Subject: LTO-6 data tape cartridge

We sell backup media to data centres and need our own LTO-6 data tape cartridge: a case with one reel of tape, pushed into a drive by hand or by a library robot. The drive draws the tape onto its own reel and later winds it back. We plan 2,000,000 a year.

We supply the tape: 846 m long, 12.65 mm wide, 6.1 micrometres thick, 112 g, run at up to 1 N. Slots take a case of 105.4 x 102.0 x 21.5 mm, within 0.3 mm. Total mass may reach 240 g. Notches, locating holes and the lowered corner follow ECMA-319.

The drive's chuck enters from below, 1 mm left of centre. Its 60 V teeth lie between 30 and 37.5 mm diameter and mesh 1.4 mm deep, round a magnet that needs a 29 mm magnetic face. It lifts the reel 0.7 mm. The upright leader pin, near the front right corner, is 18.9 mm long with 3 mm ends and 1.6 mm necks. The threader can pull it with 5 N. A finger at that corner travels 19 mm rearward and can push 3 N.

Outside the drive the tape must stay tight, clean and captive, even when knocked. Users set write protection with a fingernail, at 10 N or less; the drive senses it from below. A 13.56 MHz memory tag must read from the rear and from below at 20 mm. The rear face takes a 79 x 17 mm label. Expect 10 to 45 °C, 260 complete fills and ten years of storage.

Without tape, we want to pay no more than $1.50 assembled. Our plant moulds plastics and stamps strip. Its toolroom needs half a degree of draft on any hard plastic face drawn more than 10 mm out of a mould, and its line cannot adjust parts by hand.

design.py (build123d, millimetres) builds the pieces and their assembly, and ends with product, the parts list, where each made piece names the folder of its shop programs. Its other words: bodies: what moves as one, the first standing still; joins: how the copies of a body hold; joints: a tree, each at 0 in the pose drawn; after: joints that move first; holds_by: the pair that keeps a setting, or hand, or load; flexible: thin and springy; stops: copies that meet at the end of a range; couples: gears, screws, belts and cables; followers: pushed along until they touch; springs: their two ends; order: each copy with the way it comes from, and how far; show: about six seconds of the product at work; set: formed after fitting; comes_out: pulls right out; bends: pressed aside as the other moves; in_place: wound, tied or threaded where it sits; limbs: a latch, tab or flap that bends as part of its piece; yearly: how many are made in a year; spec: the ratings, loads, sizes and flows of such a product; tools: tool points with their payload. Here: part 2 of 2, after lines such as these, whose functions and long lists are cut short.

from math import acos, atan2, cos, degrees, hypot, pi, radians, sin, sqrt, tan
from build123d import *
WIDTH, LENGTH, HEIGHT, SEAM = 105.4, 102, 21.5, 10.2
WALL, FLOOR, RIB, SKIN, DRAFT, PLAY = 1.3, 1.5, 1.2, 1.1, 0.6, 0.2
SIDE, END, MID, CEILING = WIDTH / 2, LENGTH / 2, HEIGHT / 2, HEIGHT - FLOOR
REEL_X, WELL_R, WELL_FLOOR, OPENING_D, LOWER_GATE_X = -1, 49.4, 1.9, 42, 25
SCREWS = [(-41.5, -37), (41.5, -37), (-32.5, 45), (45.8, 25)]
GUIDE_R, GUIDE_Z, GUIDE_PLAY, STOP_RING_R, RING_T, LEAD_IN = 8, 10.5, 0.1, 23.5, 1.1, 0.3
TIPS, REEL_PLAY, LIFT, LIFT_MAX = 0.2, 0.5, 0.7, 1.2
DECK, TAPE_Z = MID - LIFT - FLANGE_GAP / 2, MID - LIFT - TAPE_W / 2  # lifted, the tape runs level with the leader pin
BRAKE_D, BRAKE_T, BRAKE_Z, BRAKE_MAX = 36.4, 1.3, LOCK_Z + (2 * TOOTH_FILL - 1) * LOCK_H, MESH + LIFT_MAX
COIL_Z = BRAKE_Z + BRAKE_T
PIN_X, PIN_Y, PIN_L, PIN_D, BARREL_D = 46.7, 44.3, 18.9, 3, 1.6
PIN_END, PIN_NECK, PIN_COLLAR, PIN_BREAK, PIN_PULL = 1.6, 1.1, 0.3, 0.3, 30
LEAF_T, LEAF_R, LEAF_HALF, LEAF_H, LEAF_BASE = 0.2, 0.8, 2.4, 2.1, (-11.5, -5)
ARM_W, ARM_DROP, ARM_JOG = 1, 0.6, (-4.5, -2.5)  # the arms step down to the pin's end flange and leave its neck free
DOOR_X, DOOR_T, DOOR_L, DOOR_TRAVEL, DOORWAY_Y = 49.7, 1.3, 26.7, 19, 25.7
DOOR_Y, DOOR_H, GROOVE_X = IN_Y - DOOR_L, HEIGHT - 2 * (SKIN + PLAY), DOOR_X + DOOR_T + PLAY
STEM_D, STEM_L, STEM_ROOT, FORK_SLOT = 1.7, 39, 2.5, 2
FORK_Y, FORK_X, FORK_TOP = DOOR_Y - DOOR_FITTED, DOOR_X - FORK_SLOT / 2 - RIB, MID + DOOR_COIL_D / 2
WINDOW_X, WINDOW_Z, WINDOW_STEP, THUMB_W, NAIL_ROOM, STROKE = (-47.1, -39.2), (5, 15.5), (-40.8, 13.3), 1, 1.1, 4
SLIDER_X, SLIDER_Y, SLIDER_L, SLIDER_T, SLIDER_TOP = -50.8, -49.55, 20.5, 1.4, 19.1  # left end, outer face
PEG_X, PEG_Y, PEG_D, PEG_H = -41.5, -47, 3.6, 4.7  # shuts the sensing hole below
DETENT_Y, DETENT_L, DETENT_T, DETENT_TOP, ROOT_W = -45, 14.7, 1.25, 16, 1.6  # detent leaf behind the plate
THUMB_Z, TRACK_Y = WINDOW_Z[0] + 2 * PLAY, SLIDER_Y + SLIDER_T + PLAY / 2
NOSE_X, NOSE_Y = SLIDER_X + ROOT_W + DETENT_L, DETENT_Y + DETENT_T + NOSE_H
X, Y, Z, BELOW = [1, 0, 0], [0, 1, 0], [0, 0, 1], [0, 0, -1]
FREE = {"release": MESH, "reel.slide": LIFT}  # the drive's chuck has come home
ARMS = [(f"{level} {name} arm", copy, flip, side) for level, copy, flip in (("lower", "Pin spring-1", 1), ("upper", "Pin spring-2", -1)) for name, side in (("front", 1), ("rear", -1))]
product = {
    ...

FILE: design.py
    "joints": [
        {"name": "door", "type": "slide", "on": "case", "moves": "door", "at": [DOOR_X, DOOR_Y, MID], "axis": [0, -1, 0], "range": [0, DOOR_TRAVEL]},
        {"name": "protect", "type": "slide", "on": "case", "moves": "slider", "at": [PEG_X, SLIDER_Y, MID], "axis": X, "range": [0, STROKE], "holds_by": ["Slider-1", "Lower shell-1"]},
        # The drive's chuck lifts reel and release, and the reel spring returns them through the brake; its teeth then lock the turn
        {"name": "reel", "type": "turn-slide", "on": "case", "moves": "reel", "at": [REEL_X, 0, FLOOR], "axis": Z, "range": {"slide": [0, LIFT_MAX]}, "holds_by": "load"},
        {"name": "release", "type": "slide", "on": "reel", "moves": "release", "at": [REEL_X, 0, DECK], "axis": Z, "range": [0, BRAKE_MAX], "holds_by": "load"},
        {"name": "brake", "type": "slide", "on": "case", "moves": "brake", "at": [REEL_X, 0, GUIDE_Z], "axis": Z, "range": [0, BRAKE_MAX]},
        # Both pin springs hold the pin; the drive takes it on to its own reel and draws out all 846 m of tape
        {"name": "leader", "type": "slide", "on": "case", "moves": "leader", "at": [PIN_X, PIN_Y, MID], "axis": X, "range": [0, PIN_PULL], "after": {"door": DOOR_TRAVEL, **FREE},
         "comes_out": True, "holds_by": ["Pin spring-1", "Leader pin-1"]},
    ],
    "limbs": [{"name": "detent", "of": "Slider-1", "box": [[NOSE_X - DETENT_L + 0.1, DETENT_Y - 1, THUMB_Z - PLAY], [NOSE_X + STROKE, NOSE_Y + 1, DETENT_TOP + PLAY]],
               "at": [NOSE_X - DETENT_L, DETENT_Y + DETENT_T / 2, MID], "axis": BELOW, "range": [0, 5.8]},
              *({"name": name, "of": copy, "box": [[LEAF_BASE[1] + 0.1, min(0, flip * side * PIN_D * 2), 0], [PIN_D * 2, max(0, flip * side * PIN_D * 2), PIN_D]],
                 "at": [PIN_X + LEAF_BASE[1], PIN_Y + side * LEAF_HALF, MID - flip * (MID - SKIN - LEAF_H + ARM_W / 2)], "axis": [0, 0, side], "range": [0, 4]}
                for name, copy, flip, side in ARMS)],
    # The tape unwinds from the pack without slip, and the drive's chuck winds it back
    "couples": [{"follows": "reel.turn", "drive": "leader", "between": ["Tape-1", "Tape end-1"], "friction": True}],
    "followers": [
        {"joint": "brake", "between": ["Pivot plate-1", "Brake release-1"], "toward": -1},
        {"joint": "detent", "between": ["detent", "Lower shell-1"], "toward": -1},
        *({"joint": name, "between": [name, "Leader pin-1"], "toward": -1} for name, *_ in ARMS),
    ],
    "stops": [
        {"joint": "door", "at": 0, "between": ["Door-1", "Lower shell-1"]},
        {"joint": "door", "at": DOOR_TRAVEL, "between": ["Door-1", "Lower shell-1"]},
        {"joint": "protect", "at": 0, "between": ["Slider-1", "Lower shell-1"]},
        {"joint": "protect", "at": STROKE, "between": ["Slider-1", "Lower shell-1"]},
        {"joint": "reel.slide", "at": 0, "between": ["Hub-1", "Lower shell-1"]},
        {"joint": "reel.slide", "at": LIFT_MAX, "between": ["Upper flange-1", "Upper shell-1"]},
        {"joint": "release", "at": 0, "between": ["Brake release-1", "Hub-1"]},
        {"joint": "brake", "at": BRAKE_MAX, "between": ["Brake-1", "Upper shell-1"]},
        {"joint": "leader", "at": 0, "between": ["Leader pin-1", "Lower shell-1"]},
    ],
    "bends": [["Tape end-1", "Hub-1"]],  # the free run of tape follows the reel as it lifts
    "springs": [
        {"copy": "Reel spring-1", "from": ["brake", [REEL_X, 0, COIL_Z]], "to": ["case", [REEL_X, 0, CEILING]]},
        {"copy": "Door spring-1", "from": ["case", [DOOR_X, FORK_Y, MID]], "to": ["door", [DOOR_X, DOOR_Y, MID]]},
    ],
    "order": [
        {"group": "reel", "steps": [
            {"put": ["Hub-1"]},
            {"put": ["Reel plate-1"], "from": BELOW, "travel": 10},
            {"put": ["Upper flange-1"], "from": Z, "travel": 10},
            {"put": ["Leader pin-1"], "from": X, "travel": 10},  # comes to the tape's end once the pack is wound
            {"put": ["Tape-1", "Tape end-1"], "in_place": "wound"},
            {"put": ["Clip liner-1"], "from": X, "travel": 10},
            {"put": ["Tape clip-1"], "from": X, "travel": 10}]},
        {"group": "brake", "steps": [{"put": ["Brake-1"]}, {"put": ["Pivot plate-1"], "from": BELOW, "travel": 10}]},
        {"group": "lid", "steps": [{"put": ["Upper shell-1"]}, {"put": ["Pin spring-2"], "from": BELOW, "travel": 20}]},
        {"group": "door", "steps": [{"put": ["Door-1"]}, {"put": ["Door spring-1"], "from": [0, -1, 0], "travel": STEM_L + 1}]},
        {"put": ["Lower shell-1"]},
        {"put": ["Pin spring-1", "Slider-1", "Memory tag-1"], "from": Z, "travel": 20},
        {"put": ["@reel"], "from": Z, "travel": 20},
        {"put": ["Brake release-1"], "from": Z, "travel": 25},
        {"put": ["@brake"], "from": Z, "travel": 25},
        {"put": ["Reel spring-1"], "from": Z, "travel": 25},
        {"put": ["@door"], "from": Z, "travel": 25},
        {"put": ["@lid"], "from": Z, "travel": 25},
        {"put": [f"Screw-{k + 1}" for k in range(len(SCREWS))], "from": BELOW, "travel": 25},
        {"put": ["Label-1"], "from": [0, -1, 0], "travel": 10},
    ],
    "show": [
        {"move": {"protect": STROKE}, "seconds": 0.6},
        {"move": {"door": DOOR_TRAVEL}, "seconds": 0.8},
        {"move": FREE, "seconds": 0.5},
        {"move": {"leader": PIN_PULL}, "seconds": 1.3},
        {"move": {"leader": 0}, "seconds": 1.3},
        {"move": {"release": 0, "reel.slide": 0}, "seconds": 0.4},
        {"move": {"door": 0}, "seconds": 0.6},
        {"move": {"protect": 0}, "seconds": 0.5},
    ],
    "spec": {
        "size": [WIDTH, LENGTH, HEIGHT], "grams": 200,
        "mates": [["Lower shell-1", "LTO cartridge ECMA-319"], ["Hub-1", "LTO reel gear ECMA-319"], ["Leader pin-1", "LTO leader pin ECMA-319"]],
        "swap": {"pull": [0, -1, 0], "grip": "Lower shell-1", "tools": False},  # latch and ejector belong to the drive or the magazine
    },
}
